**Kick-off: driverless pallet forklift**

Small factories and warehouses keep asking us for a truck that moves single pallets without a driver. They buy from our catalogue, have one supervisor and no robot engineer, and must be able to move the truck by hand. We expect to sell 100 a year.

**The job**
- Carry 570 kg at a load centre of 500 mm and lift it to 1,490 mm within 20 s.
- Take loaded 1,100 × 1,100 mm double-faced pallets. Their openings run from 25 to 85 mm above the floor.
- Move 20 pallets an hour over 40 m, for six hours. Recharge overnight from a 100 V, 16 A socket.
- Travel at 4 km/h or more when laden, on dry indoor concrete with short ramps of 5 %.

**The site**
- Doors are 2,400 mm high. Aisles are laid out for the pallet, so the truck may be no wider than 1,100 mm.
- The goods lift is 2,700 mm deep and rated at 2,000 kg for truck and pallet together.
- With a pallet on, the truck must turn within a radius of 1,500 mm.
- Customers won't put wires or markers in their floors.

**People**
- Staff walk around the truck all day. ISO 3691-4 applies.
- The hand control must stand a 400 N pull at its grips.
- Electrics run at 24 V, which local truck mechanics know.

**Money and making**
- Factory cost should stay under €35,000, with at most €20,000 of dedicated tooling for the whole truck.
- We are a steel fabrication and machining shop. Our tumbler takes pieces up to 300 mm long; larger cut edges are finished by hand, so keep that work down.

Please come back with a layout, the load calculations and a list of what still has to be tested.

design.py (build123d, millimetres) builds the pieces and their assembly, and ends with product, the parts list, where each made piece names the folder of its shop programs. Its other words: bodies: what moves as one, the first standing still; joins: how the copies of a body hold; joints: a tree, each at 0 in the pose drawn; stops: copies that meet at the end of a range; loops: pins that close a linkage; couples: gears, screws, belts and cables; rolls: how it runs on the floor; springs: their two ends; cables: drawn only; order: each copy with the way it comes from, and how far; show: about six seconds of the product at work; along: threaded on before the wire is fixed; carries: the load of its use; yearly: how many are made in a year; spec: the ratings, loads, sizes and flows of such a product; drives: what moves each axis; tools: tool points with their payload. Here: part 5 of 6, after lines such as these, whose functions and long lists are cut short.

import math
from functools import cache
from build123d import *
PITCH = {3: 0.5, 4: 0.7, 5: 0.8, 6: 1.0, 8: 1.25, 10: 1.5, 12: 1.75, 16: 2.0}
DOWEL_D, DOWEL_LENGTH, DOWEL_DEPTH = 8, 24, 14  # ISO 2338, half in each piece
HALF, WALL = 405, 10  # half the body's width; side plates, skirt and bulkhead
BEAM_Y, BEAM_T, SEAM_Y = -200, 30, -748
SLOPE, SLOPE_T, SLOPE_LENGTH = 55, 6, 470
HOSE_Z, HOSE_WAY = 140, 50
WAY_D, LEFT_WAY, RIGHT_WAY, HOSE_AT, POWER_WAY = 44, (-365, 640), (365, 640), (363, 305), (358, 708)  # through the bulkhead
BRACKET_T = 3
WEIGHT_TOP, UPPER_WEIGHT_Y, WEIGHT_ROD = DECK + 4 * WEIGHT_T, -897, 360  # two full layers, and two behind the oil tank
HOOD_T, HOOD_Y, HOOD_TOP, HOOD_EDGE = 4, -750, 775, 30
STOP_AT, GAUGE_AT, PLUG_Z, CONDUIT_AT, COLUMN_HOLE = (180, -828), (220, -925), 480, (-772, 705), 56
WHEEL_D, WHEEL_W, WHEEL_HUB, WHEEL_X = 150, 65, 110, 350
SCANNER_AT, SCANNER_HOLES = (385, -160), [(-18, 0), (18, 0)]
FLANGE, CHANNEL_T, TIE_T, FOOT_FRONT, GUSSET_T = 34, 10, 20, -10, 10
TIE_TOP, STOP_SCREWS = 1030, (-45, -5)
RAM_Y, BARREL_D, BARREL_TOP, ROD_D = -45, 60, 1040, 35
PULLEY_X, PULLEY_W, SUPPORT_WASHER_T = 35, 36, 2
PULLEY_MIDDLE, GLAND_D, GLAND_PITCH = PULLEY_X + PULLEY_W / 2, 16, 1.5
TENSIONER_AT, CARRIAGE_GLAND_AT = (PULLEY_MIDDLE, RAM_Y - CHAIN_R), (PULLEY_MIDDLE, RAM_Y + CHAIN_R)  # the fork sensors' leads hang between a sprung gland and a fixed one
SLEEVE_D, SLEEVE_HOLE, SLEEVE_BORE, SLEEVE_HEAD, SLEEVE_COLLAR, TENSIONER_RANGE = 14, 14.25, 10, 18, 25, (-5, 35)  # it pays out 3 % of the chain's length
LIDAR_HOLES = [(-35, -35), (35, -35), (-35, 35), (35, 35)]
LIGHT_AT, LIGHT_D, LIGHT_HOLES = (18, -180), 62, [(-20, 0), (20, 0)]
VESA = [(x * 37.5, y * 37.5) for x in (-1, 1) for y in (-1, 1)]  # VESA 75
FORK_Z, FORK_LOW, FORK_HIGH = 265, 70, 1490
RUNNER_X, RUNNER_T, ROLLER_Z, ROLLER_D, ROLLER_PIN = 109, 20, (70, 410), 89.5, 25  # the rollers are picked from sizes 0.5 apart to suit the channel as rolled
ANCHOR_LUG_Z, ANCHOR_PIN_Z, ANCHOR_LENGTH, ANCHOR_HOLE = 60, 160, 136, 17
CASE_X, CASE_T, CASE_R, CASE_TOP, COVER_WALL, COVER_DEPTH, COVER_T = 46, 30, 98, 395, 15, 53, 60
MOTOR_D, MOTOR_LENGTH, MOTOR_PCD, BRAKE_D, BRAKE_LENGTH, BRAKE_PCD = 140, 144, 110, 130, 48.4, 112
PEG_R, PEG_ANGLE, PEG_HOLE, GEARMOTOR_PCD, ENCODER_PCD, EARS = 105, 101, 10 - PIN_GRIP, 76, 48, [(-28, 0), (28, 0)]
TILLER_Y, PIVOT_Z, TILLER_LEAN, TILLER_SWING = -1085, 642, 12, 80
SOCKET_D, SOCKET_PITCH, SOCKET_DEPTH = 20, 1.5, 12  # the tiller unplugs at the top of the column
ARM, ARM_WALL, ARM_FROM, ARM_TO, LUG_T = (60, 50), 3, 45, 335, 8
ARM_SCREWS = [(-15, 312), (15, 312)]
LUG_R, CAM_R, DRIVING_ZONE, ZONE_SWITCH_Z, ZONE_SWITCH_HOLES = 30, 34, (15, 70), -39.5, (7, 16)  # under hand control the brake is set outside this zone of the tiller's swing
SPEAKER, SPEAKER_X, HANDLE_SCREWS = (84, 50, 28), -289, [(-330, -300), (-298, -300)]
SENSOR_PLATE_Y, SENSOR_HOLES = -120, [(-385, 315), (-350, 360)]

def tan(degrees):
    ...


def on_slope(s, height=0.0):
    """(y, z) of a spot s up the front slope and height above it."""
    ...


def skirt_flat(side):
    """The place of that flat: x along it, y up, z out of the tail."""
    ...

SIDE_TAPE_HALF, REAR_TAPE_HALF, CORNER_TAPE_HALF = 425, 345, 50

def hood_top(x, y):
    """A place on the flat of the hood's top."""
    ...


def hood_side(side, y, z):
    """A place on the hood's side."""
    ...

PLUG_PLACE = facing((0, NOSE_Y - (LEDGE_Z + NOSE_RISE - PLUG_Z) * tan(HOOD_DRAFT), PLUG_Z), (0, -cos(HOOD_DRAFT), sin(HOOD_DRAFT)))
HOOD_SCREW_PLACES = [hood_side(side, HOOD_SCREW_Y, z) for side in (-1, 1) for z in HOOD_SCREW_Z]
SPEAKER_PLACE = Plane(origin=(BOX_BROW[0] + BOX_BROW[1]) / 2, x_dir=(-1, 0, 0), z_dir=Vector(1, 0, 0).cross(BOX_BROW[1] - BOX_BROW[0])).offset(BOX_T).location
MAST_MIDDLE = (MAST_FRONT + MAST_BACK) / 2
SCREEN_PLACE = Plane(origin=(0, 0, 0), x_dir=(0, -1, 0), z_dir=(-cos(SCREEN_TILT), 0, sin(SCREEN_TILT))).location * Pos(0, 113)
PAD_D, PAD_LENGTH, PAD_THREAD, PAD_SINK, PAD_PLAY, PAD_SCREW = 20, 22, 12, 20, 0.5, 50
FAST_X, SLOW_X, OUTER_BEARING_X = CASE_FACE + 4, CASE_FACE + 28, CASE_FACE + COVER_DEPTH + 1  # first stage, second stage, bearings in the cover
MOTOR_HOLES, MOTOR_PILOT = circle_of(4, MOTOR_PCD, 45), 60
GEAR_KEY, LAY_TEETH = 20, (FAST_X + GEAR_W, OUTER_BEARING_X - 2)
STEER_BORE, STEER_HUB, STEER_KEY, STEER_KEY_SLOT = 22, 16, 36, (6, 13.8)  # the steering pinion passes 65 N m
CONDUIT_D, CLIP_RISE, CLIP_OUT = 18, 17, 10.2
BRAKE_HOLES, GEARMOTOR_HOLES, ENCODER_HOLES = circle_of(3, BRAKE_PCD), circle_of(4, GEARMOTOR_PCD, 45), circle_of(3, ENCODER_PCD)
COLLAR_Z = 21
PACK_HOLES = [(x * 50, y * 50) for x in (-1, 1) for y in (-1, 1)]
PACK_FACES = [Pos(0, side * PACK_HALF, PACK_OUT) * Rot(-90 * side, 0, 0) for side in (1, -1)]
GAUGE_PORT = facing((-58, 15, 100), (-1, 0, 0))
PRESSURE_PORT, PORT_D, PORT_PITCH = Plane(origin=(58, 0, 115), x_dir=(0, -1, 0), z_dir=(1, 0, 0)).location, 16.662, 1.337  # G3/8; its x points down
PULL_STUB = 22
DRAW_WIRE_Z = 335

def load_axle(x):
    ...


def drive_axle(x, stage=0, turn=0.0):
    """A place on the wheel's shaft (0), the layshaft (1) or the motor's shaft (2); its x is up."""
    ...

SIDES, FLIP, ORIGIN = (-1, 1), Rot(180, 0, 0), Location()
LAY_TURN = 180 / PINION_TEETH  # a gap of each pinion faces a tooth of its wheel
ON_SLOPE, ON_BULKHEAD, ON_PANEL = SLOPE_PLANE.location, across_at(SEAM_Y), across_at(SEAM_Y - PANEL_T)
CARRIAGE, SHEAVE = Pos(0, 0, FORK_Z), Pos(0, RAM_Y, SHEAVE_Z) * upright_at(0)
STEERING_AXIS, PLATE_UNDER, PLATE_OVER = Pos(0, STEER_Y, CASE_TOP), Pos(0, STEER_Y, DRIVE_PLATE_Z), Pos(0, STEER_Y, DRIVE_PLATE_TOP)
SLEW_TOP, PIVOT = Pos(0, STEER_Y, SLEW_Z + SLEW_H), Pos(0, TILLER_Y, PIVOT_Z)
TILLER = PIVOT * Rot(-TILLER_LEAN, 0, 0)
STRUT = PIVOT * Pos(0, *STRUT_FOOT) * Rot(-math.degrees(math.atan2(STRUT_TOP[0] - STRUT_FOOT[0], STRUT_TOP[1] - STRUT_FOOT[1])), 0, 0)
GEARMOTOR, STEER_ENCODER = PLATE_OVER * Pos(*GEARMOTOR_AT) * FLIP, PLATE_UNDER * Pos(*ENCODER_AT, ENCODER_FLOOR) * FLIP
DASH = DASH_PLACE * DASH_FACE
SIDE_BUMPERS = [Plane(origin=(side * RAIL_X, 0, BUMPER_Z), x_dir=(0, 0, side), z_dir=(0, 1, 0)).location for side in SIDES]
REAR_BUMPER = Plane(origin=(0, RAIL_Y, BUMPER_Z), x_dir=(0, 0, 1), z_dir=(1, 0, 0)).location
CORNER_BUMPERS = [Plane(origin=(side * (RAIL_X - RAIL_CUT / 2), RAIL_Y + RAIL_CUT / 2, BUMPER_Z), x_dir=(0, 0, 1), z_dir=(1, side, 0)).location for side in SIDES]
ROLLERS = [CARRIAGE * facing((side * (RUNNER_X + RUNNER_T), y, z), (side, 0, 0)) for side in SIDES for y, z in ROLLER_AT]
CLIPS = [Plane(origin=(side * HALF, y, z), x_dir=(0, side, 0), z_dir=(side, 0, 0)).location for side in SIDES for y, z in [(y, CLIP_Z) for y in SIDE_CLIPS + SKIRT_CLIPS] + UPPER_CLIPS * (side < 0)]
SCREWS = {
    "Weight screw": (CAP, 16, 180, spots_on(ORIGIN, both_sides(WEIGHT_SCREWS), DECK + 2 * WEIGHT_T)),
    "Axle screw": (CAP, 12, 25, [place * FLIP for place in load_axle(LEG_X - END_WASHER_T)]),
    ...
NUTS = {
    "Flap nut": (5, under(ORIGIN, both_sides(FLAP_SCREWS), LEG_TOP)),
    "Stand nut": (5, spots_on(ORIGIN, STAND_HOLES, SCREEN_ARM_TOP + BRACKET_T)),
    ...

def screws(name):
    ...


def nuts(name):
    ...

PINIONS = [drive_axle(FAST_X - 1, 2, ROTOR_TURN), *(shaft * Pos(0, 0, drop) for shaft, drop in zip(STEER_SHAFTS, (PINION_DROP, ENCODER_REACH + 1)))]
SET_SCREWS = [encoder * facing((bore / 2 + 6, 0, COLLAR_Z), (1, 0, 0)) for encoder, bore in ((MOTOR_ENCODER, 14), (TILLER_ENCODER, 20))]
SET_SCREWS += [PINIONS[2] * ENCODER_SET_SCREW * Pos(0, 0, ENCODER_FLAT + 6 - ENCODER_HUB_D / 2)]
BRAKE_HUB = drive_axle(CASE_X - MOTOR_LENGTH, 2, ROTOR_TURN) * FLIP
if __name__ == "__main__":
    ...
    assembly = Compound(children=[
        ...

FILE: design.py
        *screws("Pallet plate screw"),  # Pallet plate screw
        *screws("Pallet switch screw"),  # Pallet switch screw
        *screws("Wire arm screw"),  # Wire arm screw
        *screws("Tip sensor screw"),  # Tip sensor screw
        *screws("Motor screw"),  # Motor screw
        *screws("Brake screw"),  # Brake screw
        *screws("Motor encoder screw"),  # Motor encoder screw
        *screws("Gear cover screw"),  # Gear cover screw
        *screws("Drive wheel screw"),  # Drive wheel screw
        *screws("Gearcase screw"),  # Gearcase screw
        *screws("Inner ring screw"),  # Inner ring screw
        *screws("Outer ring screw"),  # Outer ring screw
        *screws("Gearmotor screw"),  # Gearmotor screw
        *screws("Steering encoder screw"),  # Steering encoder screw
        *screws("Housing screw"),  # Housing screw
        *screws("Tiller encoder screw"),  # Tiller encoder screw
        *screws("Drive plate screw"),  # Drive plate screw
        *screws("Tiller base screw"),  # Tiller base screw
        *screws("Zone switch screw"),  # Zone switch screw
        *screws("Tiller head screw"),  # Tiller head screw
        *nuts("Flap nut"),  # Flap nut
        *nuts("Stand nut"),  # Stand nut
        *nuts("Screen arm nut"),  # Screen arm nut
        *nuts("Speaker nut"),  # Speaker nut
        *nuts("Weight nut"),  # Weight nut
        *nuts("Pad nut"),  # Pad nut
        *nuts("Inlet nut"),  # Inlet nut
        *nuts("Modem nut"),  # Modem nut
        *nuts("Aerial nut"),  # Aerial nut
    ])

# ---------------------------------------------------------------- The product
S235, S355, DC01, C45, CRMO, CASE_STEEL = "mild steel S235", "structural steel S355", "steel DC01", "steel C45", "alloy steel 42CrMo4", "case-hardening steel 16MnCr5"
BLACK, BLUE, ZINC, BARE, PLASTIC = "#222326 paint", "#1466d8 paint", "zinc steel", "ground steel", "#1c1d20 plastic"

# name: copies, material, finish
MADE = {
    "Floor plate": (1, S235, BLACK), "Side plate": (2, S235, BLACK), "Skirt": (1, S235, BLACK), "Front beam": (1, S355, BLACK), "Slope plate": (1, S235, BLACK),
    "Bulkhead": (1, S235, BLACK), "Battery stop": (1, S235, BLACK), "Drive cheek": (2, S235, BLACK), "Wheel leg": (2, S355, BLACK), "Mast seat": (2, S355, BLACK), "Hood tab": (4, S235, BLACK),
    "Side rail": (2, S235, BLACK), "Rear rail": (1, S235, BLACK), "Counterweight": (4, S235, BLACK), "Upper counterweight": (4, S235, BLACK), "Lid tab": (2, S235, BLACK),
    "Side bumper": (2, "rubber EPDM", "black rubber"), "Rear bumper": (1, "rubber EPDM", "black rubber"), "Corner bumper": (2, "rubber EPDM", "black rubber"),
    "Side strip": (2, "aluminium 6063-T6", "aluminium"), "Rear strip": (1, "aluminium 6063-T6", "aluminium"), "Corner strip": (2, "aluminium 6063-T6", "aluminium"),
    "Hood": (1, "ABS", "#0f6be0 plastic"), "Battery lid": (1, DC01, BLACK), "Control box": (1, DC01, BLACK), "Control box end": (2, S235, BLACK),
    "Modem bracket": (1, S235, BLACK), "Dash panel": (1, S235, BLACK), "Electrical plate": (1, "aluminium 5052-H32", "aluminium"), "Interface board": (1, "FR4", "green plastic"),
    "Stub axle": (2, CRMO, BARE), "End washer": (3, S235, ZINC),
    "Left fender": (1, S235, BLACK), "Right fender": (1, S235, BLACK), "Tyre flap": (2, "stainless spring steel 301", BLACK), "Height sensor bracket": (1, S235, BLACK),
    "Left scanner bracket": (1, S235, BLACK), "Right scanner bracket": (1, S235, BLACK), "Low scanner bracket": (1, S235, BLACK),
    "Upright": (2, S355, BLACK), "Mast back": (1, S355, BLACK), "Mast foot": (1, S355, BLACK), "Middle tie": (1, S355, BLACK), "Top tie": (1, S355, BLACK), "Mast stop": (2, S355, BLACK),
    "Lidar plate": (1, S235, BLACK), "Tie gusset": (2, S355, BLACK), "Shelf": (1, S355, BLACK), "Screen arm": (1, S355, BLACK), "Screen stand": (1, S235, BLACK),
    "Ram head": (1, S355, BLACK), "Ram yoke": (2, S355, BLACK), "Chain sheave": (1, C45, "blackened steel"), "Sheave pin": (1, CRMO, BARE), "Cable pulley": (1, "acetal (POM)", PLASTIC),
    "Carriage plate": (1, S355, BLACK), "Carriage runner": (2, S355, BLACK), "Carriage side bar": (2, S355, BLACK), "Shaft lug": (1, S355, BLACK), "Chain lug": (1, S355, BLACK),
    "Roller pin": (4, CRMO, BARE), "Side pad": (4, "phosphor bronze", "bronze"), "Fork shaft": (1, CRMO, ZINC), "Fork": (2, CRMO, BLUE), "Fork nose": (2, S355, BLUE), "Fork hook": (2, S355, BLUE),
    "Fork skid": (4, S355, BLUE), "Backrest": (1, S235, BLACK), "Pallet plate": (1, "stainless spring steel 301", "#4a4c52 paint"), "Wire arm": (1, S235, BLACK),
    "Gearcase plate": (1, S355, BLACK), "Gearcase gusset": (2, S355, BLACK), "Gear cover": (1, "aluminium 6061-T6", "aluminium"), "Wheel shaft": (1, CRMO, BARE), "Layshaft": (1, CASE_STEEL, BARE), "Drive gear": (2, CASE_STEEL, BARE),
    "Gear spacer": (2, C45, BARE), "Motor pinion": (1, CASE_STEEL, BARE), "Steering pinion": (1, CASE_STEEL, BARE), "Encoder pinion": (1, CASE_STEEL, BARE), "Steering gear": (1, CRMO, BARE), "Drive plate": (1, S355, BLACK),
    "Tiller housing": (1, C45, "blackened steel"), "Bearing spacer": (1, C45, BARE), "Tiller column": (1, CRMO, "blackened steel"), "Tiller base": (1, S355, BLACK), "Tiller cheek": (2, S355, BLACK),
    "Spring lug": (2, S355, BLACK), "Tiller arm": (1, S355, BLACK), "Tiller guard": (1, DC01, BLACK), "Tiller lug": (2, S355, BLACK), "Friction washer": (1, "acetal (POM)", PLASTIC),
    "Sheave keeper": (1, DC01, BLACK), "Tensioner sleeve": (1, "acetal (POM)", PLASTIC), "Tensioner spring": (1, "spring steel", BARE),
}


def tapped(d, spots, z0, z1):
    return [{"male": False, "d": d, "pitch": PITCH[d], "from": [x, y, z0], "to": [x, y, z1]} for x, y in spots]


def thread(male, d, pitch, start, end):
    return [{"male": male, "d": d, "pitch": pitch, "from": list(start), "to": list(end)}]


def unit(name, material, finish, grams, threads=(), **more):
    return {"bought": name, "material": material, "finish": finish, "grams": grams, "threads": list(threads), **more}


def standard(name, **more):
    return {"bought": name, **more}


def hard_pin(d, length):
    return unit(f"hardened dowel pin ISO 8734, {d} m6 x {length}", "bearing steel", BARE, round(0.0062 * d * d * length))


def grommet(bore, hole, wall, grams, kind="rubber grommet"):
    return unit(f"{kind} {bore} in a {hole} hole, for a {wall} mm wall", "rubber EPDM", "black rubber", grams)


def clip(name, grams):
    return unit(name, "spring steel", "blackened steel", grams, flexible=True)


STEEL, ALU, PA, PC, RACE = "steel", "aluminium", "PA6", "PC", "bearing steel"
STOP_UNIT, SELECTOR_UNIT = "emergency stop button 22 mm, 44 mm head, twist release, 2 NC", "selector switch 22 mm, off / manual / automatic, two poles and two positively opening mode contacts"
BATTERY_UNIT, CONNECTOR_UNIT = "sealed gel traction battery 24 V 200 Ah, 12 valve-regulated lead cells with insulated links and poles, in a steel tray with lifting eyes", "keyed battery connector 320 A, socket and plug with a grip"
TILLER_CONNECTOR = "push-pull connector M12, 8 poles, keyed: socket M20 x 1.5 and angled plug"
PACK_UNIT = "hydraulic gear pump and valve block, 6 l/min, with relief valve set to 78 bar, check valve and 24 V proportional lowering valve with a throttled hand override"
CYLINDER_UNIT = "hydraulic cylinder 50/35 x 710, single acting, with hose-burst valve, 100 bar"
SCANNER_UNIT, LIDAR_UNIT = "safety laser scanner 270 deg with switched field sets, 24 V 4 W", "navigation lidar 360 deg, 106 x 106 x 117, 24 V 10 W"
LIGHT_UNIT, SCREEN_UNIT, WIRE_UNIT = "stack light, three LED tiers, 24 V 4 W", "touchscreen 10 inch, 24 V 8 W, VESA 75", "draw-wire absolute safety encoder, 2 m, two channels, CAN, 24 V"
MOTOR_UNIT, BRAKE_UNIT = "AC traction motor 24 V 1.5 kW, 2400 rpm, 6 N m, with flying leads of torsion cable", "spring-applied motor brake 16 N m, 24 V 30 W, bore 14, with a latching hand release, tapped for an encoder"
GEARMOTOR_UNIT, ANGLE_UNIT = "brushless planetary gear motor 24 V 400 W, 33.9:1, 34 N m, 88 rpm", "absolute multi-turn safety encoder, 58 mm clamping flange, shaft 10 x 20, two channels, CAN, 24 V"
PULSE_UNIT, TILLER_ANGLE_UNIT = "hollow-shaft incremental safety encoder, bore 14, 1024 pulses, two isolated outputs", "hollow-shaft absolute encoder, bore 20, two channels"
SLEW_UNIT, ROLLER_UNIT = "bolted crossed roller bearing 80 x 165 x 22, both rings counterbored, static 50.9 kN", "sealed mast roller bearing 35 x 89.5 x 21, static 40 kN"
WHEEL_BEARING, INNER_TAPER_UNIT, OUTER_TAPER_UNIT = "ball bearing 6206-2RS, 30 x 62 x 16", "taper roller bearing 30207, 35 x 72 x 18.25", "taper roller bearing 30205, 25 x 52 x 16.25"
LOAD_WHEEL, DRIVE_WHEEL = "wheel 150 x 65, polyurethane cast on steel, seat for two 6206, 900 kg", "drive wheel 230 x 75, polyurethane cast on steel, bore 35 with 1:10 taper and keyway, 1500 kg"
SHEAVE_BEARING = "ball bearing 6305-2RS, 25 x 62 x 17"
STRUT_UNIT, HEAD_UNIT = "gas spring with eyes 8/18, stroke 40, length 200, 800 N", "tiller head with throttle wings, lift keys, horn key, key switch and belly switch, CAN, 24 V"

# liquid thread lock would crack the plastics that these touch
PATCH_SCREWS = ("Hood screw", "Light screw", "Screen screw", "Scanner screw", "Inlet screw", "Board screw", "Controller screw", "Fuse screw", "Speaker screw", "Computer screw", "Lidar screw")

# name: copies, entry
BOUGHT = {
    "Anchor nut": (4, standard("ISO4032 M16")), "Anchor lock nut": (2, standard("ISO4035 M16")),
    "Split pin": (2, unit("opened split pin ISO1234 4 x 25, in 16 mm pin, zinc-plated steel", "mild steel", ZINC, 2.9, set=True)), "Encoder set screw": (3, standard("ISO4026 M4x6, thread lock")),
    "Weight rod": (4, standard(f"ROD M16x{WEIGHT_ROD}")), "Pad screw": (4, standard(f"ISO4026 M10x{PAD_SCREW}, thread lock")),
    **{f"{piece} dowel": (2, standard(f"ISO2338 {DOWEL_D}x{DOWEL_LENGTH}")) for piece in ("Cover", "Gearcase", "Drive plate", "Housing", "Tiller base")}, "Steering stop peg": (3, hard_pin(10, 40)),
    "Tiller pivot pin": (1, hard_pin(12, 70)), "Tiller stop pin": (1, hard_pin(8, 70)), "Lower spring pin": (1, hard_pin(8, 20)), "Upper spring pin": (1, hard_pin(8, 60)),
    "Ball bearing inner ring": (4, standard("BEARING 6205")), "Ball bearing outer ring": (4, standard("BEARING 6205")),
    "Sheave bearing inner ring": (2, unit(SHEAVE_BEARING, RACE, BARE, 75)), "Sheave bearing outer ring": (2, unit(SHEAVE_BEARING, RACE, BARE, 155)),
    "Support washer": (4, unit("support washer DIN 988, 25 x 35 x 2", "spring steel", BARE, 7)), "Bearing shim": (1, unit("shim DIN 988, 42 x 52 x 0.5", STEEL, BARE, 3)),
    "Wheel bearing inner ring": (4, unit(WHEEL_BEARING, RACE, BARE, 65)), "Wheel bearing outer ring": (4, unit(WHEEL_BEARING, RACE, BARE, 135)),
    "Inner taper cup": (1, unit(INNER_TAPER_UNIT, RACE, BARE, 106)), "Inner taper cone": (1, unit(INNER_TAPER_UNIT, RACE, BARE, 214)),
    "Outer taper cup": (1, unit(OUTER_TAPER_UNIT, RACE, BARE, 52)), "Outer taper cone": (1, unit(OUTER_TAPER_UNIT, RACE, BARE, 98)),
    "Slewing bearing inner ring": (1, unit(SLEW_UNIT, RACE, BARE, 1121)), "Slewing bearing outer ring": (1, unit(SLEW_UNIT, RACE, BARE, 1479)),
    "Mast roller inner ring": (4, unit(ROLLER_UNIT, RACE, BARE, 160)), "Mast roller": (4, unit(ROLLER_UNIT, RACE, BARE, 640)),
    "Tiller bush": (2, unit("wrapped plain bush 12 x 14 x 8, PTFE lined", "bronze", "bronze", 2.5)),
    "Hub cap": (2, unit("sealing end cap 62 x 8, rubber over steel", "rubber NBR", "black rubber", 28)),
    "Shaft seal": (1, unit("rotary shaft seal 35 x 62 x 7, type A, nbr", "rubber NBR", "black rubber", 18)),
    "Layshaft cap": (1, unit("sealing end cap 52 x 7, rubber over steel", "rubber NBR", "black rubber", 20)),
    "Axle circlip": (2, clip("shaft circlip DIN 471 30 x 1.5, groove 28.6 x 1.6", 3.3)), "Wheel spacer": (2, unit("bearing distance sleeve 30.2 x 38 x 22", STEEL, BARE, 72)),
    "Housing circlip": (1, clip("bore circlip DIN 472 52 x 2, groove 55 x 2.15", 8)), "Wave spring": (1, clip("wave spring washer 42 x 50 x 0.8, three waves, 4.5 high when free, 250 N at 3", 4)),
    "Steering circlip": (1, clip("shaft circlip DIN 471 22 x 1.2, groove 21 x 1.3", 1.5)),
    "Shaft circlip": (2, clip("shaft circlip DIN 471 25 x 1.2, groove 23.9 x 1.3", 1.8)), **{f"{piece} circlip": (1, clip("shaft circlip DIN 471 14 x 1, groove 13.4 x 1.1", 0.6)) for piece in ("Pinion", "Sleeve")},
    "Gear key": (3, unit(f"parallel key DIN6885 A 8 x 7 x {GEAR_KEY}, tempered 42CrMo4", CRMO, BARE, 8)), "Wheel key": (1, unit("parallel key DIN6885 A 8 x 7 x 40, steel C45", C45, BARE, 17)),
    "Pinion key": (2, unit("parallel key DIN6885 A 5 x 5 x 20, steel C45", C45, BARE, 4)), "Steering key": (1, unit(f"parallel key DIN6885 A 6 x 6 x {STEER_KEY}, steel C45", C45, BARE, 10)),
    "Filler plug": (1, unit("screw plug M12 with sealing ring", STEEL, ZINC, 12, thread(True, 12, 1.75, (0, 0, 0), (0, 0, -7)))),
    "Load wheel hub": (2, unit(LOAD_WHEEL, STEEL, BLACK, 3400)), "Load tyre": (2, unit(LOAD_WHEEL, "polyurethane", "#a8432c plastic", 620)),
    "Drive wheel hub": (1, unit(DRIVE_WHEEL, STEEL, BLACK, 11200)), "Drive tyre": (1, unit(DRIVE_WHEEL, "polyurethane", "#a8432c plastic", 1430)),
    "Chain anchor": (2, unit("leaf chain anchor bolt M16 with its pin and a cross hole, for LH0844", STEEL, ZINC, 230, thread(True, 16, 2, (0, 0, -24), (0, 0, -ANCHOR_LENGTH)))),
    "Fork clamp knob": (2, unit("clamp knob M10 x 22 with collar", STEEL, PLASTIC, 110, thread(True, 10, 1.5, (0, 0, 22), (0, 0, 0)))),
    "Lid knob": (2, unit("knurled knob M8 x 12", STEEL, PLASTIC, 25, thread(True, 8, 1.25, (0, 0, 0), (0, 0, -12)))),
    "Box handle": (1, unit("bow handle 32 x 25, tapped M4", STEEL, "chrome", 20, tapped(4, HANDLE_SCREWS, 0, 9))), "Speaker": (1, unit("warning speaker 24 V 3 W with a plug on its lead", "ABS", PLASTIC, 110)),
    "Lidar post": (4, unit("spacer sleeve 6.6 x 14 x 22", STEEL, "blackened steel", 20)),
    "Standoff": (4, unit("hexagon standoff M3 x 10, male and female", "brass", "brass", 2, thread(True, 3, 0.5, (0, 0, 0), (0, 0, -5.5)) + tapped(3, [(0, 0)], 10, 3))),
    "Conduit clip": (len(CLIPS), unit("P-clip 18 mm, steel", STEEL, BLACK, 8)), "Grommet": (6, grommet(24, 30, BRACKET_T, 4, "slit rubber grommet")),
    "Bulkhead grommet": (4, grommet(36, WAY_D, WALL, 14, "slit rubber grommet with a sealing membrane")), "Slope grommet": (1, grommet(36, WAY_D, SLOPE_T, 11)), "Hose grommet": (1, grommet(20, HOSE_WAY, BEAM_T, 70)), "Hood grommet": (1, grommet(CONDUIT_D, 24, HOOD_T, 4)),
    "Cable gland": (2, unit("cable gland M16 x 1.5 with a slit three-hole insert", "brass", "chrome", 22, thread(True, GLAND_D, GLAND_PITCH, (0, 0, 0), (0, 0, -8)))),
    "Earth lug": (1, unit("toothed ring terminal M6 for the earth wire", "copper", "tin", 2)), "Battery washer": (2, standard("ISO7089 M10")),
    "Hood washer": (4, unit("large washer ISO 7093, 6.4 x 18 x 1.6", STEEL, ZINC, 3)), "Window trim": (1, unit("rubber edge trim, U-profile for 4 mm sheet", "rubber EPDM", "black rubber", 16)),
    "Hood plug": (1, unit("hole plug 18 mm", "TPE", "#0b4fa8 plastic", 3)), "Lid grip": (1, unit("snap-in recessed grip for a 120 x 34 hole in 2 mm sheet", PA, PLASTIC, 18, flexible=True)),
    "Fork potting": (2, unit("two-part polyurethane potting resin, 80 Shore A", "polyurethane", "black rubber", 25)),
    **{f"{run} tape switch": (count, unit(f"contact tape switch 14 x 5 x {2 * half}, four-wire, 24 V", "PVC", "yellow plastic", round(half / 6)))
       for run, count, half in (("Side", 2, SIDE_TAPE_HALF), ("Rear", 1, REAR_TAPE_HALF), ("Corner", 2, CORNER_TAPE_HALF))},
    "Emergency stop body": (1, unit(STOP_UNIT, PA, PLASTIC, 42, thread(True, 22, 1.5, (0, 0, 0), (0, 0, -47)))), "Emergency stop button": (1, unit(STOP_UNIT, PA, "#d8222a plastic", 16)),
    "Mode switch": (1, unit(SELECTOR_UNIT, PA, PLASTIC, 40, thread(True, 22, 1.5, (0, 0, 0), (0, 0, -34)))), "Mode switch knob": (1, unit(SELECTOR_UNIT, PA, "#c8202a plastic", 5)),
    "Charge lamp": (1, unit("pilot lamp 22 mm, LED 24 V 0.5 W", PC, "#e8a020 plastic", 18, thread(True, 22, 1.5, (0, 0, 0), (0, 0, -30)))),
    "Panel nut": (3, unit("panel nut M22 x 1.5", PA, "grey plastic", 4, thread(False, 22, 1.5, (0, 0, 0), (0, 0, 6)))),
    "Battery gauge": (1, unit("battery and hour gauge 48 mm, 24 V", PC, PLASTIC, 70, thread(True, 48, 1.5, (0, 0, 0), (0, 0, -36)))),
    "Gauge nut": (1, unit("panel nut M48 x 1.5", PA, "grey plastic", 8, thread(False, 48, 1.5, (0, 0, 0), (0, 0, 6)))),
    "Charging inlet": (1, unit("flanged mains inlet 125 V 20 A with earth", PA, "#dcdcd6 plastic", 55)),
    "Battery tray": (1, unit(BATTERY_UNIT, STEEL, "dark grey paint", 30000)), "Battery": (1, unit(BATTERY_UNIT, "lead-acid cells", "#8d9096 plastic", 132000)),
    "Charger": (1, unit("battery charger 100 V 1.6 kVA with its mains fuse and a drive-away interlock contact, 24 V 45 A, for gel cells", ALU, "aluminium", 4200)), "Horn": (1, unit("disc horn 24 V 0.5 A", STEEL, ZINC, 250, thread(True, 6, 1, (0, 0, 0), (0, 0, -9)))),
    "Traction controller": (1, unit("AC motor controller 24 V 250 A, CAN, with key input, precharge, and brake, contactor and valve outputs", ALU, PLASTIC, 1700)),
    "Steering controller": (1, unit("steering controller 24 V 50 A, key input, CAN", ALU, "aluminium", 500)),
    "Contactor": (3, unit("sealed DC contactor 24 V 300 A with a mirror contact", PA, "#b89868 plastic", 430)), "Key relay": (1, unit("relay 24 V 30 A", PA, PLASTIC, 90)),
    "Brake relay": (1, unit("safety relay 24 V, two channels in series, force-guided contacts 6 A with varistors", PA, "yellow plastic", 120)),
    "Drive fuses": (1, unit("two-way fuse holder, 50 A and 7.5 A", PA, PLASTIC, 50)),
    "Main fuse": (1, unit("slow fuse 250 A in its holder", PA, PLASTIC, 120)), "Branch fuses": (1, unit("two-way fuse holder, 60 A and 10 A", PA, PLASTIC, 110)),
    "Battery socket": (1, unit(CONNECTOR_UNIT, PC, "#c8202a plastic", 260)), "Battery plug": (1, unit(CONNECTOR_UNIT, PC, "#c8202a plastic", 240)),
    "Tiller socket": (1, unit(TILLER_CONNECTOR, "brass", "chrome", 18, thread(True, SOCKET_D, SOCKET_PITCH, (0, 0, -0.5), (0, 0, -SOCKET_DEPTH)))), "Tiller plug": (1, unit(TILLER_CONNECTOR, PA, PLASTIC, 12)),
    "Computer": (1, unit("fanless industrial computer 24 V 40 W", ALU, "aluminium", 1800)), "Safety controller": (1, unit("safety controller 24 V 5 W, two channels, with safe encoder inputs and field-set outputs", PC, "yellow plastic", 350)),
    "DC converter": (1, unit("isolated DC converter 24 V to 24 V, 150 W", ALU, "aluminium", 260)), "Modem": (1, unit("LTE router 24 V 5 W", ALU, PLASTIC, 300)),
    "Aerial": (2, unit("LTE stub aerial with stud", "TPE", PLASTIC, 20, thread(True, 6, 1, (0, 0, 0), (0, 0, -10)))), "Pallet camera": (1, unit("3D pallet camera 24 V 10 W", ALU, "#303236 paint", 600)),
    "Pump and valve block": (1, unit(PACK_UNIT, ALU, "aluminium", 3500, [t for face in PACK_FACES for x, y in PACK_HOLES for t in thread(False, 6, 1, *((face * Pos(x, y, z)).position for z in (0, -14)))]
                                     + thread(False, 12, 1.5, GAUGE_PORT.position, (GAUGE_PORT * Pos(0, 0, -14)).position)
                                     + thread(False, PORT_D, PORT_PITCH, PRESSURE_PORT.position, (PRESSURE_PORT * Pos(0, 0, -14)).position))),
    "Hose elbow": (1, unit("adjustable elbow G3/8 with a swivel hose end DN10, 250 bar", STEEL, ZINC, 170, thread(True, PORT_D, PORT_PITCH, (0, 0, 0), (0, 0, -12)))),
    "Lowering pull": (1, unit("pull cable with a sprung knob and M10 panel sleeve, for hand lowering", STEEL, "#c8202a plastic", 60, thread(True, 10, 1.5, (0, 0, 0), (0, 0, -PULL_STUB)))),
    "Pressure sensor": (1, unit("pressure sensor 100 bar, M12 x 1.5, 24 V", "stainless steel 304", "stainless steel", 70, thread(True, 12, 1.5, (0, 0, 0), (0, 0, -10)))),
    "Pump motor": (1, unit("DC pump motor 24 V 2.0 kW", STEEL, BLACK, 8000)), "Oil tank": (1, unit("power pack tank 2.7 l, 1.7 l usable, with filler and breather cap, filled with hydraulic oil", "HDPE", "#e6e2d4 plastic", 2400)),
    "Lift cylinder barrel": (1, unit(CYLINDER_UNIT, STEEL, BLACK, 10500, tapped(12, [(0, 0)], 0, 26))), "Lift cylinder rod": (1, unit(CYLINDER_UNIT, STEEL, "chrome", 6800, tapped(12, [(0, 0)], 0, -26))),
    "Flap switch": (2, unit("limit switch with side plunger, travel 1.8 + 3, 24 V, 2 NC", PA, PLASTIC, 90, tapped(4, [(-11, 0), (11, 0)], 0, 11))), "Pallet switch": (1, unit("limit switch with adjustable plunger, travel 1.8 + 5, 24 V, 1 NO", PA, PLASTIC, 30)),
    "Fork tip sensor": (2, unit("flat photoelectric sensor 24 V with an M5 plug", PA, PLASTIC, 60)),
    "Draw-wire encoder": (1, unit(WIRE_UNIT, ALU, "#55585e paint", 850, [t for x, z in SENSOR_HOLES for t in thread(False, 5, 0.8, (x, 0, z - DRAW_WIRE_Z), (x, 10, z - DRAW_WIRE_Z))])),
    "Safety scanner": (5, unit(SCANNER_UNIT, PC, PLASTIC, 90, tapped(4, SCANNER_HOLES, 0, 11))), "Scanner window": (5, unit(SCANNER_UNIT, PC, "#15100e plastic", 30)), "Scanner cap": (5, unit(SCANNER_UNIT, PC, "#c8691e plastic", 10)),
    "Lidar base": (1, unit(LIDAR_UNIT, ALU, "#2fae9c paint", 400, tapped(5, LIDAR_HOLES, 0, 10))), "Lidar housing": (1, unit(LIDAR_UNIT, "ABS", PLASTIC, 220)),
    "Lidar window": (1, unit(LIDAR_UNIT, "acrylic", "#d01830 plastic", 150)), "Lidar cap": (1, unit(LIDAR_UNIT, "ABS", PLASTIC, 30)),
    "Touchscreen": (1, unit(SCREEN_UNIT, "ABS", PLASTIC, 520, tapped(4, VESA, 0, 7))), "Touchscreen glass": (1, unit(SCREEN_UNIT, "glass", "#5c6478 plastic", 80)),
    "Stack light base": (1, unit(LIGHT_UNIT, "ABS", "white plastic", 160, tapped(4, LIGHT_HOLES, 0, 13))), "Green lamp": (1, unit(LIGHT_UNIT, PC, "#1fb850 plastic", 60)),
    "Amber lamp": (1, unit(LIGHT_UNIT, PC, "#e8901c plastic", 60)), "Red lamp": (1, unit(LIGHT_UNIT, PC, "#b01c38 plastic", 60)), "Stack light cap": (1, unit(LIGHT_UNIT, "ABS", "white plastic", 20)),
    "Traction motor stator": (1, unit(MOTOR_UNIT, STEEL, "aluminium", 8200, tapped(8, MOTOR_HOLES, 0, -15) + tapped(6, BRAKE_HOLES, -MOTOR_LENGTH, 15 - MOTOR_LENGTH))),
    "Traction motor rotor": (1, unit(MOTOR_UNIT, STEEL, BARE, 4400)),
    "Brake body": (1, unit(BRAKE_UNIT, STEEL, ZINC, 2450, tapped(4, EARS, BRAKE_LENGTH, BRAKE_LENGTH - 10))), "Brake disc": (1, unit(BRAKE_UNIT, STEEL, "blackened steel", 250)),
    "Motor encoder": (1, unit(PULSE_UNIT, ALU, PLASTIC, 45)), "Motor encoder hub": (1, unit(PULSE_UNIT, STEEL, BARE, 35, thread(False, 4, 0.7, (13, 0, COLLAR_Z), (7, 0, COLLAR_Z)))),
    "Tiller encoder": (1, unit(TILLER_ANGLE_UNIT, ALU, PLASTIC, 45)), "Tiller encoder hub": (1, unit(TILLER_ANGLE_UNIT, STEEL, BARE, 25, thread(False, 4, 0.7, (16, 0, COLLAR_Z), (10, 0, COLLAR_Z)))),
    "Steering gearmotor": (1, unit(GEARMOTOR_UNIT, STEEL, BLACK, 5200, tapped(6, GEARMOTOR_HOLES, 0, -14))), "Steering gearmotor shaft": (1, unit(GEARMOTOR_UNIT, STEEL, BARE, 440)),
    "Steering encoder": (1, unit(ANGLE_UNIT, ALU, "aluminium", 320, tapped(4, ENCODER_HOLES, 0, -8))), "Steering encoder shaft": (1, unit(ANGLE_UNIT, STEEL, BARE, 30)),
    "Tiller zone switch": (1, unit("inductive proximity switch 8 x 8 x 25, range 2.5, 24 V", "brass", "chrome", 10, tapped(3, [(y, 0) for y in ZONE_SWITCH_HOLES], 0, -8))),
    "Home switch": (1, unit("inductive proximity switch M12 x 1, range 4, 24 V", "brass", "chrome", 30, thread(True, 12, 1, (0, 0, 0), (0, 0, -22)))),
    "Gas spring rod": (1, unit(STRUT_UNIT, STEEL, "chrome", 60)), "Gas spring tube": (1, unit(STRUT_UNIT, STEEL, BLACK, 90)),
    "Tiller head": (1, unit(HEAD_UNIT, "PA6-GF30", "#26272a plastic", 1400, [t for x, z in ARM_SCREWS for t in thread(False, 6, 1, *((Rot(-TILLER_LEAN, 0, 0) * Pos(x, y, z - ARM_TO)).position for y in (-21.8, -8)))])),
    "Belly button": (1, unit(HEAD_UNIT, PA, "#e0282e plastic", 60)), "Throttle wing": (2, unit(HEAD_UNIT, PA, "#1c6fd6 plastic", 30)),
    **{name: (len(places), standard(f"{kind} M{d}x{length}" + (", locking patch" if name in PATCH_SCREWS else ", thread lock" * (name != "Earth screw")))) for name, (kind, d, length, places) in SCREWS.items()},
    **{name: (len(places), standard(f"ISO4032 M{d}")) for name, (d, places) in NUTS.items()},
}


def each(*names):
    """Copies by name; a piece's name stands for all of its copies."""
    pieces = MADE | BOUGHT
    return [copy for name in names for copy in ([f"{name}-{k + 1}" for k in range(pieces[name][0])] if name in pieces else [name])]


def joined(kind, piece, *others):
    """Each copy of a piece joined to each of the others."""
    return [[a, b, kind] for a in each(piece) for b in each(*others)]


def paired(kind, piece, other):
    """Copies joined in their order; where there are fewer of the other, each takes its share."""
    first, second = each(piece), each(other)
    return [[a, second[k * len(second) // len(first)], kind] for k, a in enumerate(first)]


UP, DOWN, FRONT, REAR, RIGHT, LEFT = [0, 0, 1], [0, 0, -1], [0, 1, 0], [0, -1, 0], [1, 0, 0], [-1, 0, 0]


def out_of(place, sense=1):
    return [sense * v for v in Plane(place).z_dir]


def put(way, travel, *names):
    return {"put": each(*names), "from": way, "travel": travel}


def start(*names):
    return {"put": each(*names)}


def one_by_one(way, travel, *names):
    return [put(way, travel, name) for name in names]


def from_the_sides(travel, name, sense=1):
    """The left and the right copy, each from its own side."""
    return [put([sense * side, 0, 0], travel, f"{name}-{k + 1}") for k, side in enumerate(SIDES)]


def screw_in(name, numbers=None):
    """The screws of a name, each along its own axis."""
    ways = {}
    for k, place in enumerate(SCREWS[name][3], 1):
        if numbers is None or k in numbers:
            ways.setdefault(tuple(round(v, 5) for v in out_of(place)), []).append(f"{name}-{k}")
    return [put(list(way), SCREWS[name][2] + 5, *names) for way, names in ways.items()]


def nut_on(name, numbers=None):
    return [put(out_of(NUTS[name][1][0]), 15, *(copy for k, copy in enumerate(each(name), 1) if numbers is None or k in numbers))]

def group(name, way, travel, *steps):
    """Steps that are done aside, and the step that brings the result."""
    return [{"group": name, "steps": list(steps)}, {"put": [f"@{name}"], "from": way, "travel": travel}]


def bearing(kind, k):
    return f"{kind} bearing inner ring-{k}", f"{kind} bearing outer ring-{k}"


def scanner(k):
    return f"Safety scanner-{k}", f"Scanner window-{k}", f"Scanner cap-{k}"


def load_wheel_steps(k, way):
    back = [-v for v in way]
    return [put(way, 50, f"Stub axle-{k}"), put(back, 10, f"End washer-{k}"), *screw_in("Axle screw", [k]),
            *group(f"load wheel {k}", way, 80, start(f"Load wheel hub-{k}", f"Load tyre-{k}"), put(back, 25, *bearing("Wheel", k)), put(way, 55, f"Wheel spacer-{k}"), put(way, 30, *bearing("Wheel", k + 2))),
            put(way, 25, f"Axle circlip-{k}"), put(way, 12, f"Hub cap-{k}")]


def fender_steps(k, name):
    pair = [2 * k - 1, 2 * k]
    return group(name.lower(), UP, 100, start(name), put(UP, 20, *scanner(k)), *screw_in("Scanner screw", pair), put(UP, 220, f"Tyre flap-{k}"), *screw_in("Flap screw", pair), *nut_on("Flap nut", pair),
                 put(DOWN, 20, f"Flap switch-{k}"), *screw_in("Flap switch screw", pair))


def pinion_steps(pinion, key, circlip, way, side):
    return [put(side, 10, key), put(way, 50, pinion), put(way, 10, circlip)]


def roller_steps(k, place):
    way, back = out_of(place), out_of(place, -1)
    return [put(way, 25, f"Roller pin-{k}"), put(way, 30, f"Mast roller inner ring-{k}", f"Mast roller-{k}"),
            *group(f"side pad {k}", way, 70, start(f"Side pad-{k}"), put(back, 15, f"Pad screw-{k}")), put(back, 20, f"Pad nut-{k}")]


def fork_steps(k, side):
    """The fork's hook slides on over the end of the lower bar, before the outer stop screw goes in."""
    return [{"group": f"fork {k}", "steps": [start(f"Fork-{k}"), put(FRONT, 20, f"Fork nose-{k}"), put(REAR, 20, f"Fork hook-{k}"), put(DOWN, 20, f"Fork skid-{2 * k - 1}", f"Fork skid-{2 * k}"),
                                             put(DOWN, 20, f"Fork tip sensor-{k}"), *screw_in("Tip sensor screw", [2 * k - 1, 2 * k]), {"put": [f"Fork potting-{k}"], "in_place": "poured"}]},
            {"put": [f"@fork {k}"], "path": [[70 * side, 0, 0], [0, 120, 0]]}]


def key_way(place):
    return list(Plane(place).x_dir)


FRAME_STEPS = [
    start("Floor plate"), *one_by_one(UP, 100, "Front beam", "Bulkhead", "Battery stop", "Drive cheek"), *from_the_sides(30, "Side plate"), put(REAR, 50, "Skirt"), put(out_of(ON_SLOPE), 300, "Slope plate"),
    put(FRONT, 30, "Wheel leg", "Mast seat"), put(REAR, 50, "Hood tab"), put(UP, 20, "Lid tab"), put(out_of(ON_SLOPE), 20, "Control box end"), *from_the_sides(100, "Side rail"), put(REAR, 20, "Rear rail"),
    put(REAR, 20, "Bulkhead grommet"), put(out_of(ON_SLOPE), 15, "Slope grommet"), put(FRONT, 40, "Hose grommet"), put(LEFT, 12, *each("Grommet")[:3]), put(RIGHT, 12, *each("Grommet")[3:]),
    put(UP, 720, "Counterweight-1", "Counterweight-2"), put(UP, 640, "Counterweight-3", "Counterweight-4"), *screw_in("Weight screw"), put(UP, 20, "Drive plate dowel"),
    put(UP, 560, "Upper counterweight-1", "Upper counterweight-2"), put(UP, 480, "Upper counterweight-3", "Upper counterweight-4"), put(UP, 380, "Weight rod"), put(UP, 30, "Weight nut"),
    *load_wheel_steps(1, LEFT), *load_wheel_steps(2, RIGHT),
]
DRIVE_STEPS = group(
    "drive unit", UP, 800, start("Gearcase plate"), put(LEFT, 20, "Gearcase gusset"), put(UP, 20, "Gearcase dowel"), put(LEFT, 15, "Shaft seal"), put(RIGHT, 25, "Inner taper cup"), put(RIGHT, 15, "Cover dowel"),
    *group("traction motor", LEFT, 180, start("Traction motor stator", "Traction motor rotor"), *pinion_steps("Motor pinion", "Pinion key-1", "Pinion circlip-1", RIGHT, key_way(PINIONS[0])), put(key_way(BRAKE_HUB), 10, "Pinion key-2"),
           put(LEFT, 65, "Brake body", "Brake disc"), *screw_in("Brake screw"), put(LEFT, 30, "Motor encoder", "Motor encoder hub"), *screw_in("Motor encoder screw"),
           put(out_of(SET_SCREWS[0]), 10, "Encoder set screw-1")), *screw_in("Motor screw"),
    *group("wheel shaft", RIGHT, 100, start("Wheel shaft"), put(LEFT, 100, "Inner taper cone")),
    *group("layshaft", RIGHT, 100, start("Layshaft"), put(key_way(drive_axle(0, 1, LAY_TURN)), 10, "Gear key-2"), *one_by_one(LEFT, 50, "Drive gear-2", "Gear spacer-2"), put(LEFT, 20, *bearing("Ball", 1))),
    *({"put": [f"Gear key-{k}"], "path": [[0, 0, rise], [60, 0, 0]]} for k, rise in ((1, 4.5), (3, -4.5))), *one_by_one(RIGHT, 50, "Drive gear-1", "Gear spacer-1", "Outer taper cone"), put(RIGHT, 20, *bearing("Ball", 2)),
    put(LEFT, 15, "Layshaft cap"),
    *group("gear cover", RIGHT, 80, start("Gear cover"), *one_by_one(LEFT, 80, "Bearing shim", "Outer taper cup"), put(RIGHT, 12, "Filler plug")), *screw_in("Gear cover screw"),
    put(UP, 10, "Wheel key"), put(LEFT, 220, "Drive wheel hub", "Drive tyre"), put(LEFT, 30, "End washer-3"), *screw_in("Drive wheel screw"),
    *group("steering gear", UP, 40, start("Steering gear"), put(UP, 25, "Steering stop peg-1")), *screw_in("Gearcase screw"),
    *group("drive plate", UP, 80, start("Drive plate"), put(DOWN, 25, "Steering stop peg-2", "Steering stop peg-3"), put(DOWN, 25, "Slewing bearing inner ring", "Slewing bearing outer ring"), *screw_in("Outer ring screw"),
           put(UP, 80, "Steering gearmotor", "Steering gearmotor shaft"), *screw_in("Gearmotor screw"), *pinion_steps("Steering pinion", "Steering key", "Steering circlip", DOWN, key_way(PINIONS[1])),
           put(UP, 80, "Steering encoder", "Steering encoder shaft"), *screw_in("Steering encoder screw"), put(DOWN, 50, "Encoder pinion"), put(out_of(SET_SCREWS[2]), 10, "Encoder set screw-3"), put(UP, 30, "Home switch"),
           *group("tiller column", UP, 50, start("Tiller housing"), put(DOWN, 15, "Housing dowel"), put(UP, 75, *bearing("Ball", 3)), put(UP, 60, "Bearing spacer"), put(UP, 40, *bearing("Ball", 4)), put(UP, 25, "Housing circlip"),
                  *one_by_one(UP, 25, "Wave spring", "Friction washer"), *group("column", UP, 140, start("Tiller column"), put(UP, 15, "Tiller base dowel")), put(DOWN, 70, "Shaft circlip-2"), put(UP, 20, "Tiller socket")), *screw_in("Housing screw"),
           put(DOWN, 30, "Tiller encoder", "Tiller encoder hub"), *screw_in("Tiller encoder screw"), put(out_of(SET_SCREWS[1]), 10, "Encoder set screw-2")), *screw_in("Inner ring screw"))
ELECTRICAL_STEPS = [
    *group("electrical plate", UP, 300, start("Electrical plate"), put(REAR, 20, "Traction controller", "Steering controller", "Contactor", "Key relay", "Brake relay", "Drive fuses"), *screw_in("Controller screw")), *screw_in("Plate screw"),
    put(LEFT, 150, "Main fuse", "Branch fuses", "Battery socket"), put(LEFT, 150, "Fuse screw"),
    put(REAR, 20, "Charger", "Horn", "Earth lug"), *screw_in("Charger screw"), *screw_in("Earth screw"),
    *group("power pack", REAR, 10, start("Pump and valve block"), put(UP, 20, "Pump motor"), put(DOWN, 20, "Oil tank"), *screw_in("Flange screw"), put(LEFT, 20, "Pressure sensor")), *screw_in("Pack screw"),
    put(RIGHT, 20, "Hose elbow"), put(FRONT, 30, "Lowering pull"),
    *group("dash", UP, 50, start("Dash panel"), put(out_of(DASH), 45, "Charging inlet", "Charge lamp"), put(out_of(DASH), 45, "Mode switch", "Mode switch knob"), *screw_in("Inlet screw"), *nut_on("Inlet nut"),
           put(out_of(DASH, -1), 35, "Panel nut-2", "Panel nut-3")), *screw_in("Dash screw"),
    put(UP, 720, "Battery tray", "Battery"), put(FRONT, 10, "Battery washer"), *screw_in("Battery screw"),
    put(out_of(ON_SLOPE), 20, "Computer", "Safety controller", "DC converter", "Standoff"), *screw_in("Computer screw"), put(out_of(ON_SLOPE), 20, "Interface board"), *screw_in("Board screw"),
    *group("modem", out_of(ON_SLOPE), 40, start("Modem bracket"), put(FRONT, 20, "Modem"), *screw_in("Modem screw"), *nut_on("Modem nut"), put(UP, 15, "Aerial"), *nut_on("Aerial nut")), *screw_in("Box screw", [5, 6]),
]
MAST_STEPS = [
    *group("mast", FRONT, 200, start("Mast back"), put(FRONT, 20, "Mast foot"), put(FRONT, 100, "Upright"), put(REAR, 70, "Middle tie", "Top tie"), put(REAR, 70, "Tie gusset"),
           *group("carriage", UP, 1750, start("Carriage plate"), put(REAR, 20, "Carriage runner", "Chain lug"), *from_the_sides(20, "Carriage side bar"), put(FRONT, 30, "Shaft lug"), *screw_in("Fork stop screw", [1, 3]),
                  *(step for k, place in enumerate(ROLLERS, 1) for step in roller_steps(k, place))),
           *group("lift cylinder", UP, 1920, start("Lift cylinder barrel", "Lift cylinder rod"), *group("ram head", UP, 20, start("Ram head"), *from_the_sides(20, "Ram yoke")), *screw_in("Ram head screw"),
                  *group("sheave", UP, 130, start("Chain sheave"), put(LEFT, 25, *bearing("Sheave", 1)), put(RIGHT, 25, "Support washer-2"), put(RIGHT, 25, *bearing("Sheave", 2)), put(LEFT, 10, "Support washer-1"), put(RIGHT, 10, "Support washer-3")),
                  put(LEFT, 120, "Sheave pin"), *one_by_one(RIGHT, 50, "Support washer-4", "Cable pulley", "Shaft circlip-1")), *screw_in("Cylinder screw")),
    *screw_in("Mast bolt"), put(UP, 50, "Mast stop"), *screw_in("Mast stop screw"),
    *group("tensioner", DOWN, 40, start("Tensioner sleeve"), put(DOWN, 15, "Cable gland-1"), put(UP, 100, "Tensioner spring")), put(UP, 10, "Sleeve circlip"),
    {"put": ["Cable gland-2"], "path": [[0, 0, 40], [0, 200, 0]]},
    *(step for k, side in ((1, 1), (2, -1)) for step in (
        {"group": f"anchor {k}", "steps": [start(f"Chain anchor-{k}"), put(DOWN, 70, f"Anchor nut-{2 * k - 1}")]},
        {"put": [f"@anchor {k}"], "path": [[0, 0, 80 if side > 0 else 60], [0, 200 * side, 0]]},
        *({"put": [nut], "path": [[0, 0, -50], [0, 200 * side, 0]]} for nut in (f"Anchor nut-{2 * k}", f"Anchor lock nut-{k}")), put(RIGHT, 25, f"Split pin-{k}"))),
    put(UP, 90, "Sheave keeper"), *screw_in("Keeper screw"), *fork_steps(1, -1), *fork_steps(2, 1), *screw_in("Fork stop screw", [2, 4]),
    put(LEFT, 700, "Fork shaft"), put(UP, 30, "Fork clamp knob"), put(FRONT, 60, "Backrest"), *screw_in("Backrest screw"), put(FRONT, 20, "Pallet switch"), *screw_in("Pallet switch screw"),
    put(FRONT, 50, "Pallet plate"), *screw_in("Pallet plate screw"), put(UP, 20, "Wire arm"), *screw_in("Wire arm screw"),
    put(UP, 25, "Lidar post"), *group("lidar", UP, 30, start("Lidar plate"), put(UP, 20, "Lidar base", "Lidar housing", "Lidar window", "Lidar cap"), *screw_in("Lidar screw")), *screw_in("Lidar plate screw"),
    *group("shelf", REAR, 80, start("Shelf"), put(UP, 20, "Stack light base", "Green lamp", "Amber lamp", "Red lamp", "Stack light cap"), *screw_in("Light screw")), *screw_in("Shelf screw"),
    *group("screen arm", UP, 50, start("Screen arm"), *group("screen", UP, 20, start("Screen stand"), put(out_of(SCREEN_PLACE), 20, "Touchscreen", "Touchscreen glass"), *screw_in("Screen screw")),
           *screw_in("Stand screw"), *nut_on("Stand nut")), *screw_in("Screen arm screw"), *nut_on("Screen arm nut"),
]
GUARD_STEPS = [
    *fender_steps(1, "Left fender"), *fender_steps(2, "Right fender"),
    *group("height sensor", UP, 100, start("Height sensor bracket"), put(FRONT, 130, "Draw-wire encoder"), *screw_in("Height sensor screw")), *screw_in("Fender screw"),
    *(step for k, side, name in ((3, -1, "Left"), (4, 1, "Right"))
      for step in group(f"rear scanner {k}", out_of(skirt_flat(side)), 120, start(f"{name} scanner bracket"), put(DOWN, 40, *scanner(k)), *screw_in("Scanner screw", [2 * k - 1, 2 * k]))), *screw_in("Scanner bracket screw"),
    *group("low scanner", FRONT, 80, start("Low scanner bracket"), put(DOWN, 40, *scanner(5)), *screw_in("Scanner screw", [9, 10])), *screw_in("Low bracket screw"),
    *(step for run, places in (("Side", SIDE_BUMPERS), ("Rear", [REAR_BUMPER]), ("Corner", CORNER_BUMPERS)) for k, place in enumerate(places, 1)
      for step in group(f"{run.lower()} bumper {k}", list(Plane(place).y_dir), 90, start(f"{run} bumper-{k}"), put(out_of(place), 900, f"{run} strip-{k}", f"{run} tape switch-{k}"))), *screw_in("Bumper screw"),
    *(put(out_of(place), 10, f"Conduit clip-{k}") for k, place in enumerate(CLIPS, 1)), *screw_in("Clip screw"), put(RIGHT, 10, "Pallet camera"), *screw_in("Camera screw"),
]
COVER_STEPS = [
    {"group": "control box", "steps": [start("Control box"), put(out_of(SPEAKER_PLACE), 20, "Speaker"), *screw_in("Speaker screw"), *nut_on("Speaker nut"), put(UP, 20, "Box handle"), *screw_in("Handle screw")]},
    {"put": ["@control box"], "path": [[0, 0, 235], [-500, 0, 0]]}, *screw_in("Box screw", [1, 2, 3, 4]),
    put(LEFT, 40, "Battery plug"), *group("lid", UP, 160, start("Battery lid"), put(out_of(ON_SLOPE), 30, "Lid grip")), put(UP, 20, "Lid knob"),
    *group("hood", UP, 200, start("Hood"), put(out_of(hood_top(0, 0)), 55, "Emergency stop body", "Emergency stop button"), put(out_of(hood_top(0, 0)), 45, "Battery gauge"),
           put(out_of(hood_top(0, 0), -1), 50, "Panel nut-1", "Gauge nut"), put(out_of(PLUG_PLACE), 12, "Hood plug"), put(out_of(hood_side(-1, *CONDUIT_AT)), 12, "Hood grommet"), put(REAR, 20, "Window trim")),
    *(put(out_of(place), 10, f"Hood washer-{k}") for k, place in enumerate(HOOD_SCREW_PLACES, 1)), *screw_in("Hood screw"),
    *group("tiller base", UP, 30, start("Tiller base"), put(UP, 20, "Spring lug"), put(UP, 20, "Tiller cheek")), *screw_in("Tiller base screw"), put(UP, 40, "Tiller plug"),
    put(UP, 80, "Tiller zone switch"), *screw_in("Zone switch screw"),
    put(out_of(STRUT), 60, "Gas spring rod", "Gas spring tube"), put(LEFT, 50, "Lower spring pin"),
    *group("tiller arm", out_of(STRUT), 260, start("Tiller arm"), put(out_of(TILLER, -1), 70, "Tiller lug"), put(REAR, 30, "Tiller guard"), *from_the_sides(12, "Tiller bush"),
           put(out_of(TILLER), 55, "Tiller head", "Belly button", "Throttle wing"), *screw_in("Tiller head screw")),
    put(LEFT, 80, "Tiller pivot pin", "Tiller stop pin", "Upper spring pin"),
]

JOINS = [
    # frame, mast, carriage and brackets: MAG fillet welds
    *joined("weld", "Floor plate", "Side plate", "Skirt", "Front beam", "Bulkhead", "Battery stop", "Drive cheek", "Side rail", "Rear rail"), *joined("weld", "Side plate", "Skirt", "Front beam", "Slope plate", "Bulkhead"),
    *joined("weld", "Bulkhead", "Drive cheek", "Hood tab", "Lid tab"), *joined("weld", "Front beam", "Wheel leg", "Mast seat"), *joined("weld", "Slope plate", "Control box end"),
    *joined("weld", "Upright", "Mast back", "Mast foot", "Middle tie", "Top tie"), *joined("weld", "Mast back", "Mast foot"), *paired("weld", "Tie gusset", "Upright"), *joined("weld", "Middle tie", "Tie gusset"),
    *joined("weld", "Ram head", "Ram yoke"), *joined("weld", "Gearcase plate", "Gearcase gusset"),
    *joined("weld", "Carriage plate", "Carriage runner", "Carriage side bar", "Shaft lug", "Chain lug"), *paired("weld", "Fork nose", "Fork"), *paired("weld", "Fork hook", "Fork"), *paired("weld", "Fork skid", "Fork nose"),
    *joined("weld", "Tiller base", "Tiller cheek", "Spring lug"), *joined("weld", "Tiller arm", "Tiller lug", "Tiller guard"),
    # bearings, seals and pins
    *paired("press", "Hub cap", "Load wheel hub"), *([f"Wheel bearing outer ring-{k + 1}", f"Load wheel hub-{k % 2 + 1}", "press"] for k in range(4)),
    *joined("press", "Gearcase plate", "Shaft seal", "Layshaft cap", "Inner taper cup", "Cover dowel", "Gearcase dowel"), *joined("press", "Gear cover", "Outer taper cup"), *paired("press", "Drive plate dowel", "Drive cheek"),
    *joined("press", "Tiller housing", "Housing dowel"), *joined("press", "Tiller column", "Tiller base dowel"),
    *joined("press", "Wheel shaft", "Inner taper cone", "Outer taper cone"), *joined("press", "Layshaft", "Ball bearing inner ring-1", "Ball bearing inner ring-2"),
    *joined("press", "Chain sheave", "Sheave bearing outer ring"), *joined("press", "Tiller housing", "Ball bearing outer ring-3", "Ball bearing outer ring-4"),
    *paired("press", "Roller pin", "Carriage runner"), *paired("press", "Mast roller inner ring", "Roller pin"),
    *joined("press", "Steering gear", "Steering stop peg-1"), *joined("press", "Drive plate", "Steering stop peg-2", "Steering stop peg-3"),
    *paired("press", "Tiller bush", "Tiller lug"), *joined("press", "Tiller cheek", "Tiller pivot pin", "Tiller stop pin"), *joined("press", "Spring lug", "Lower spring pin"), *joined("press", "Tiller arm", "Upper spring pin"),
    *paired("snap", "Grommet", "Control box end"), *joined("snap", "Bulkhead", "Bulkhead grommet"), *joined("snap", "Slope plate", "Slope grommet"), *joined("snap", "Front beam", "Hose grommet"),
    *joined("snap", "Hood", "Hood grommet"), *joined("press", "Hood plug", "Hood"), *joined("snap", "Lid grip", "Battery lid"), *paired("glue", "Fork potting", "Fork"),
    *joined("snap", "Window trim", "Hood"),  # a cut length, pushed onto the edge all round
    *(join for run in ("Side", "Rear", "Corner") for join in paired("glue", f"{run} tape switch", f"{run} bumper")),  # drawn through the profile and bonded at its ends
]

BODIES = {
    "frame": ["Floor plate-1"],
    "steering unit": each("Gearcase plate", "Gearcase gusset", "Gearcase dowel", "Gear cover", "Cover dowel", "Filler plug", "Shaft seal", "Layshaft cap", "Inner taper cup", "Outer taper cup", "Bearing shim", "Ball bearing outer ring-1", "Ball bearing outer ring-2", "Traction motor stator",
                          "Brake body", "Motor encoder", "Steering gear", "Steering stop peg-1", "Slewing bearing inner ring", "Motor screw", "Brake screw", "Motor encoder screw", "Gear cover screw", "Gearcase screw", "Inner ring screw"),
    "drive wheel": each("Wheel shaft", "Inner taper cone", "Outer taper cone", "Drive gear-1", "Gear spacer-1", "Gear key-1", "Gear key-3", "Wheel key", "Drive wheel hub", "Drive tyre", "End washer-3", "Drive wheel screw"),
    "layshaft": each("Layshaft", "Drive gear-2", "Gear spacer-2", "Gear key-2", "Ball bearing inner ring-1", "Ball bearing inner ring-2"),
    "traction rotor": each("Traction motor rotor", "Motor pinion", "Pinion key-1", "Pinion key-2", "Pinion circlip-1", "Brake disc", "Motor encoder hub", "Encoder set screw-1"),
    "steering pinion": each("Steering gearmotor shaft", "Steering pinion", "Steering key", "Steering circlip"),
    "encoder pinion": each("Steering encoder shaft", "Encoder pinion", "Encoder set screw-3"),
    "tensioner": each("Tensioner sleeve", "Sleeve circlip", "Cable gland-1"),
    **{name: each(f"Load wheel hub-{k}", f"Load tyre-{k}", f"Hub cap-{k}", f"Wheel bearing outer ring-{k}", f"Wheel bearing outer ring-{k + 2}") for k, name in ((1, "left wheel"), (2, "right wheel"))},
    "ram": each("Lift cylinder rod", "Ram head", "Ram yoke", "Ram head screw", "Sheave pin", "Support washer", "Shaft circlip-1", "Sheave bearing inner ring", "Sheave keeper", "Keeper screw"),
    "sheave": each("Chain sheave", "Sheave bearing outer ring"),
    "cable pulley": each("Cable pulley"),
    "carriage": each("Carriage plate", "Carriage runner", "Carriage side bar", "Shaft lug", "Chain lug", "Roller pin", "Side pad", "Pad screw", "Pad nut", "Mast roller inner ring", "Fork shaft",
                     "Fork", "Fork nose", "Fork hook", "Fork skid", "Fork tip sensor", "Fork clamp knob", "Backrest", "Pallet plate", "Pallet switch", "Wire arm", "Cable gland-2", "Chain anchor-1", "Anchor nut-1", "Anchor nut-2",
                     "Anchor lock nut-1", "Split pin-1", "Fork potting", "Fork stop screw", "Backrest screw", "Pallet plate screw", "Pallet switch screw", "Wire arm screw", "Tip sensor screw"),
    **{f"mast roller {k}": [f"Mast roller-{k}"] for k in range(1, 5)},
    "tiller column": each("Tiller column", "Ball bearing inner ring-3", "Ball bearing inner ring-4", "Bearing spacer", "Shaft circlip-2", "Tiller encoder hub", "Encoder set screw-2", "Tiller base", "Tiller cheek", "Spring lug",
                          "Tiller base screw", "Tiller base dowel", "Tiller pivot pin", "Tiller stop pin", "Lower spring pin", "Tiller zone switch", "Zone switch screw", "Tiller socket", "Tiller plug"),
    "tiller": each("Tiller arm", "Tiller guard", "Tiller lug", "Tiller bush", "Upper spring pin", "Tiller head", "Belly button", "Throttle wing", "Tiller head screw"),  # button and wings move in the bought head
    "spring rod": each("Gas spring rod"),
    "spring tube": each("Gas spring tube"),
}


def joint(name, kind, on, place, axis, moves=None, **more):
    return {"name": name, "type": kind, "on": on, "moves": moves or name, "at": list(place.position), "axis": axis, **more}


LIFT_RANGE = [FORK_LOW - FORK_Z, FORK_HIGH - FORK_Z]
JOINTS = [
    joint("steering", "hinge", "frame", PLATE_UNDER, UP, "steering unit", range=[-90, 90]),
    joint("drive wheel", "hinge", "steering unit", drive_axle(0), RIGHT), joint("layshaft", "hinge", "steering unit", drive_axle(SLOW_X, 1), RIGHT),
    joint("traction rotor", "hinge", "steering unit", drive_axle(CASE_X, 2), RIGHT),
    joint("steering pinion", "hinge", "frame", GEARMOTOR, UP), joint("encoder pinion", "hinge", "frame", STEER_ENCODER, UP),
    *(joint(name, "hinge", "frame", place, RIGHT) for name, place in zip(("left wheel", "right wheel"), load_axle(WHEEL_X + WHEEL_W / 2))),
    joint("lift", "slide", "frame", CARRIAGE * Pos(0, MAST_MIDDLE, ROLLER_Z[0]), UP, "carriage", range=LIFT_RANGE),
    joint("ram", "slide", "frame", Pos(0, RAM_Y, BARREL_TOP), UP, range=[end / 2 for end in LIFT_RANGE]),
    joint("sheave", "hinge", "ram", SHEAVE, RIGHT), joint("cable pulley", "hinge", "ram", SHEAVE * Pos(0, 0, PULLEY_X), RIGHT),
    joint("tensioner", "slide", "frame", Pos(*TENSIONER_AT, TIE_TOP - TIE_T / 2), UP, range=list(TENSIONER_RANGE), holds_by="load"),  # the leads pull against its spring
    *(joint(f"mast roller {k}", "hinge", "carriage", place, RIGHT) for k, place in enumerate(ROLLERS, 1)),
    joint("tiller swivel", "hinge", "frame", PIVOT, UP, "tiller column", range=[-90, 90], holds_by=["Friction washer-1", "Tiller column-1"]),  # it steers by wire
    joint("tiller", "hinge", "tiller column", PIVOT, RIGHT, range=[0, TILLER_SWING], holds_by="hand"),  # the gas spring holds it up against its stop
    joint("spring rod", "hinge", "tiller column", STRUT, RIGHT), joint("spring tube", "slide", "spring rod", STRUT * Pos(0, 0, 95), out_of(STRUT), range=[-36, 2]),
]


def cable(d, finish, *corners, bend=None):
    """A run through corners (x, y, z), or (x, y, z, body) off the frame, each rounded to a little over three diameters."""
    points, bodies = [Vector(*corner[:3]) for corner in corners], [corner[3] if len(corner) > 3 else "frame" for corner in corners]
    ways = [(b - a).normalized() for a, b in zip(points, points[1:])]
    through = [(bodies[0], points[0], ways[0])]
    for body, point, way_in, way_out in zip(bodies[1:], points[1:], ways, ways[1:]):
        reach = max((bend or 3.3 * d) * tan(way_in.get_angle(way_out) / 2), 1)
        through += [(body, point - way_in * reach, way_in), (body, point + way_out * reach, way_out)]
    through.append((bodies[-1], points[-1], ways[-1]))
    kept = [spot for spot, following in zip(through, through[1:]) if (following[1] - spot[1]).length > 1] + through[-1:]
    return {"d": d, "finish": finish, "through": [[body, list(point), list(way)] for body, point, way in kept]}


def over_slope(x, s, height):
    return (x, *on_slope(s, height))
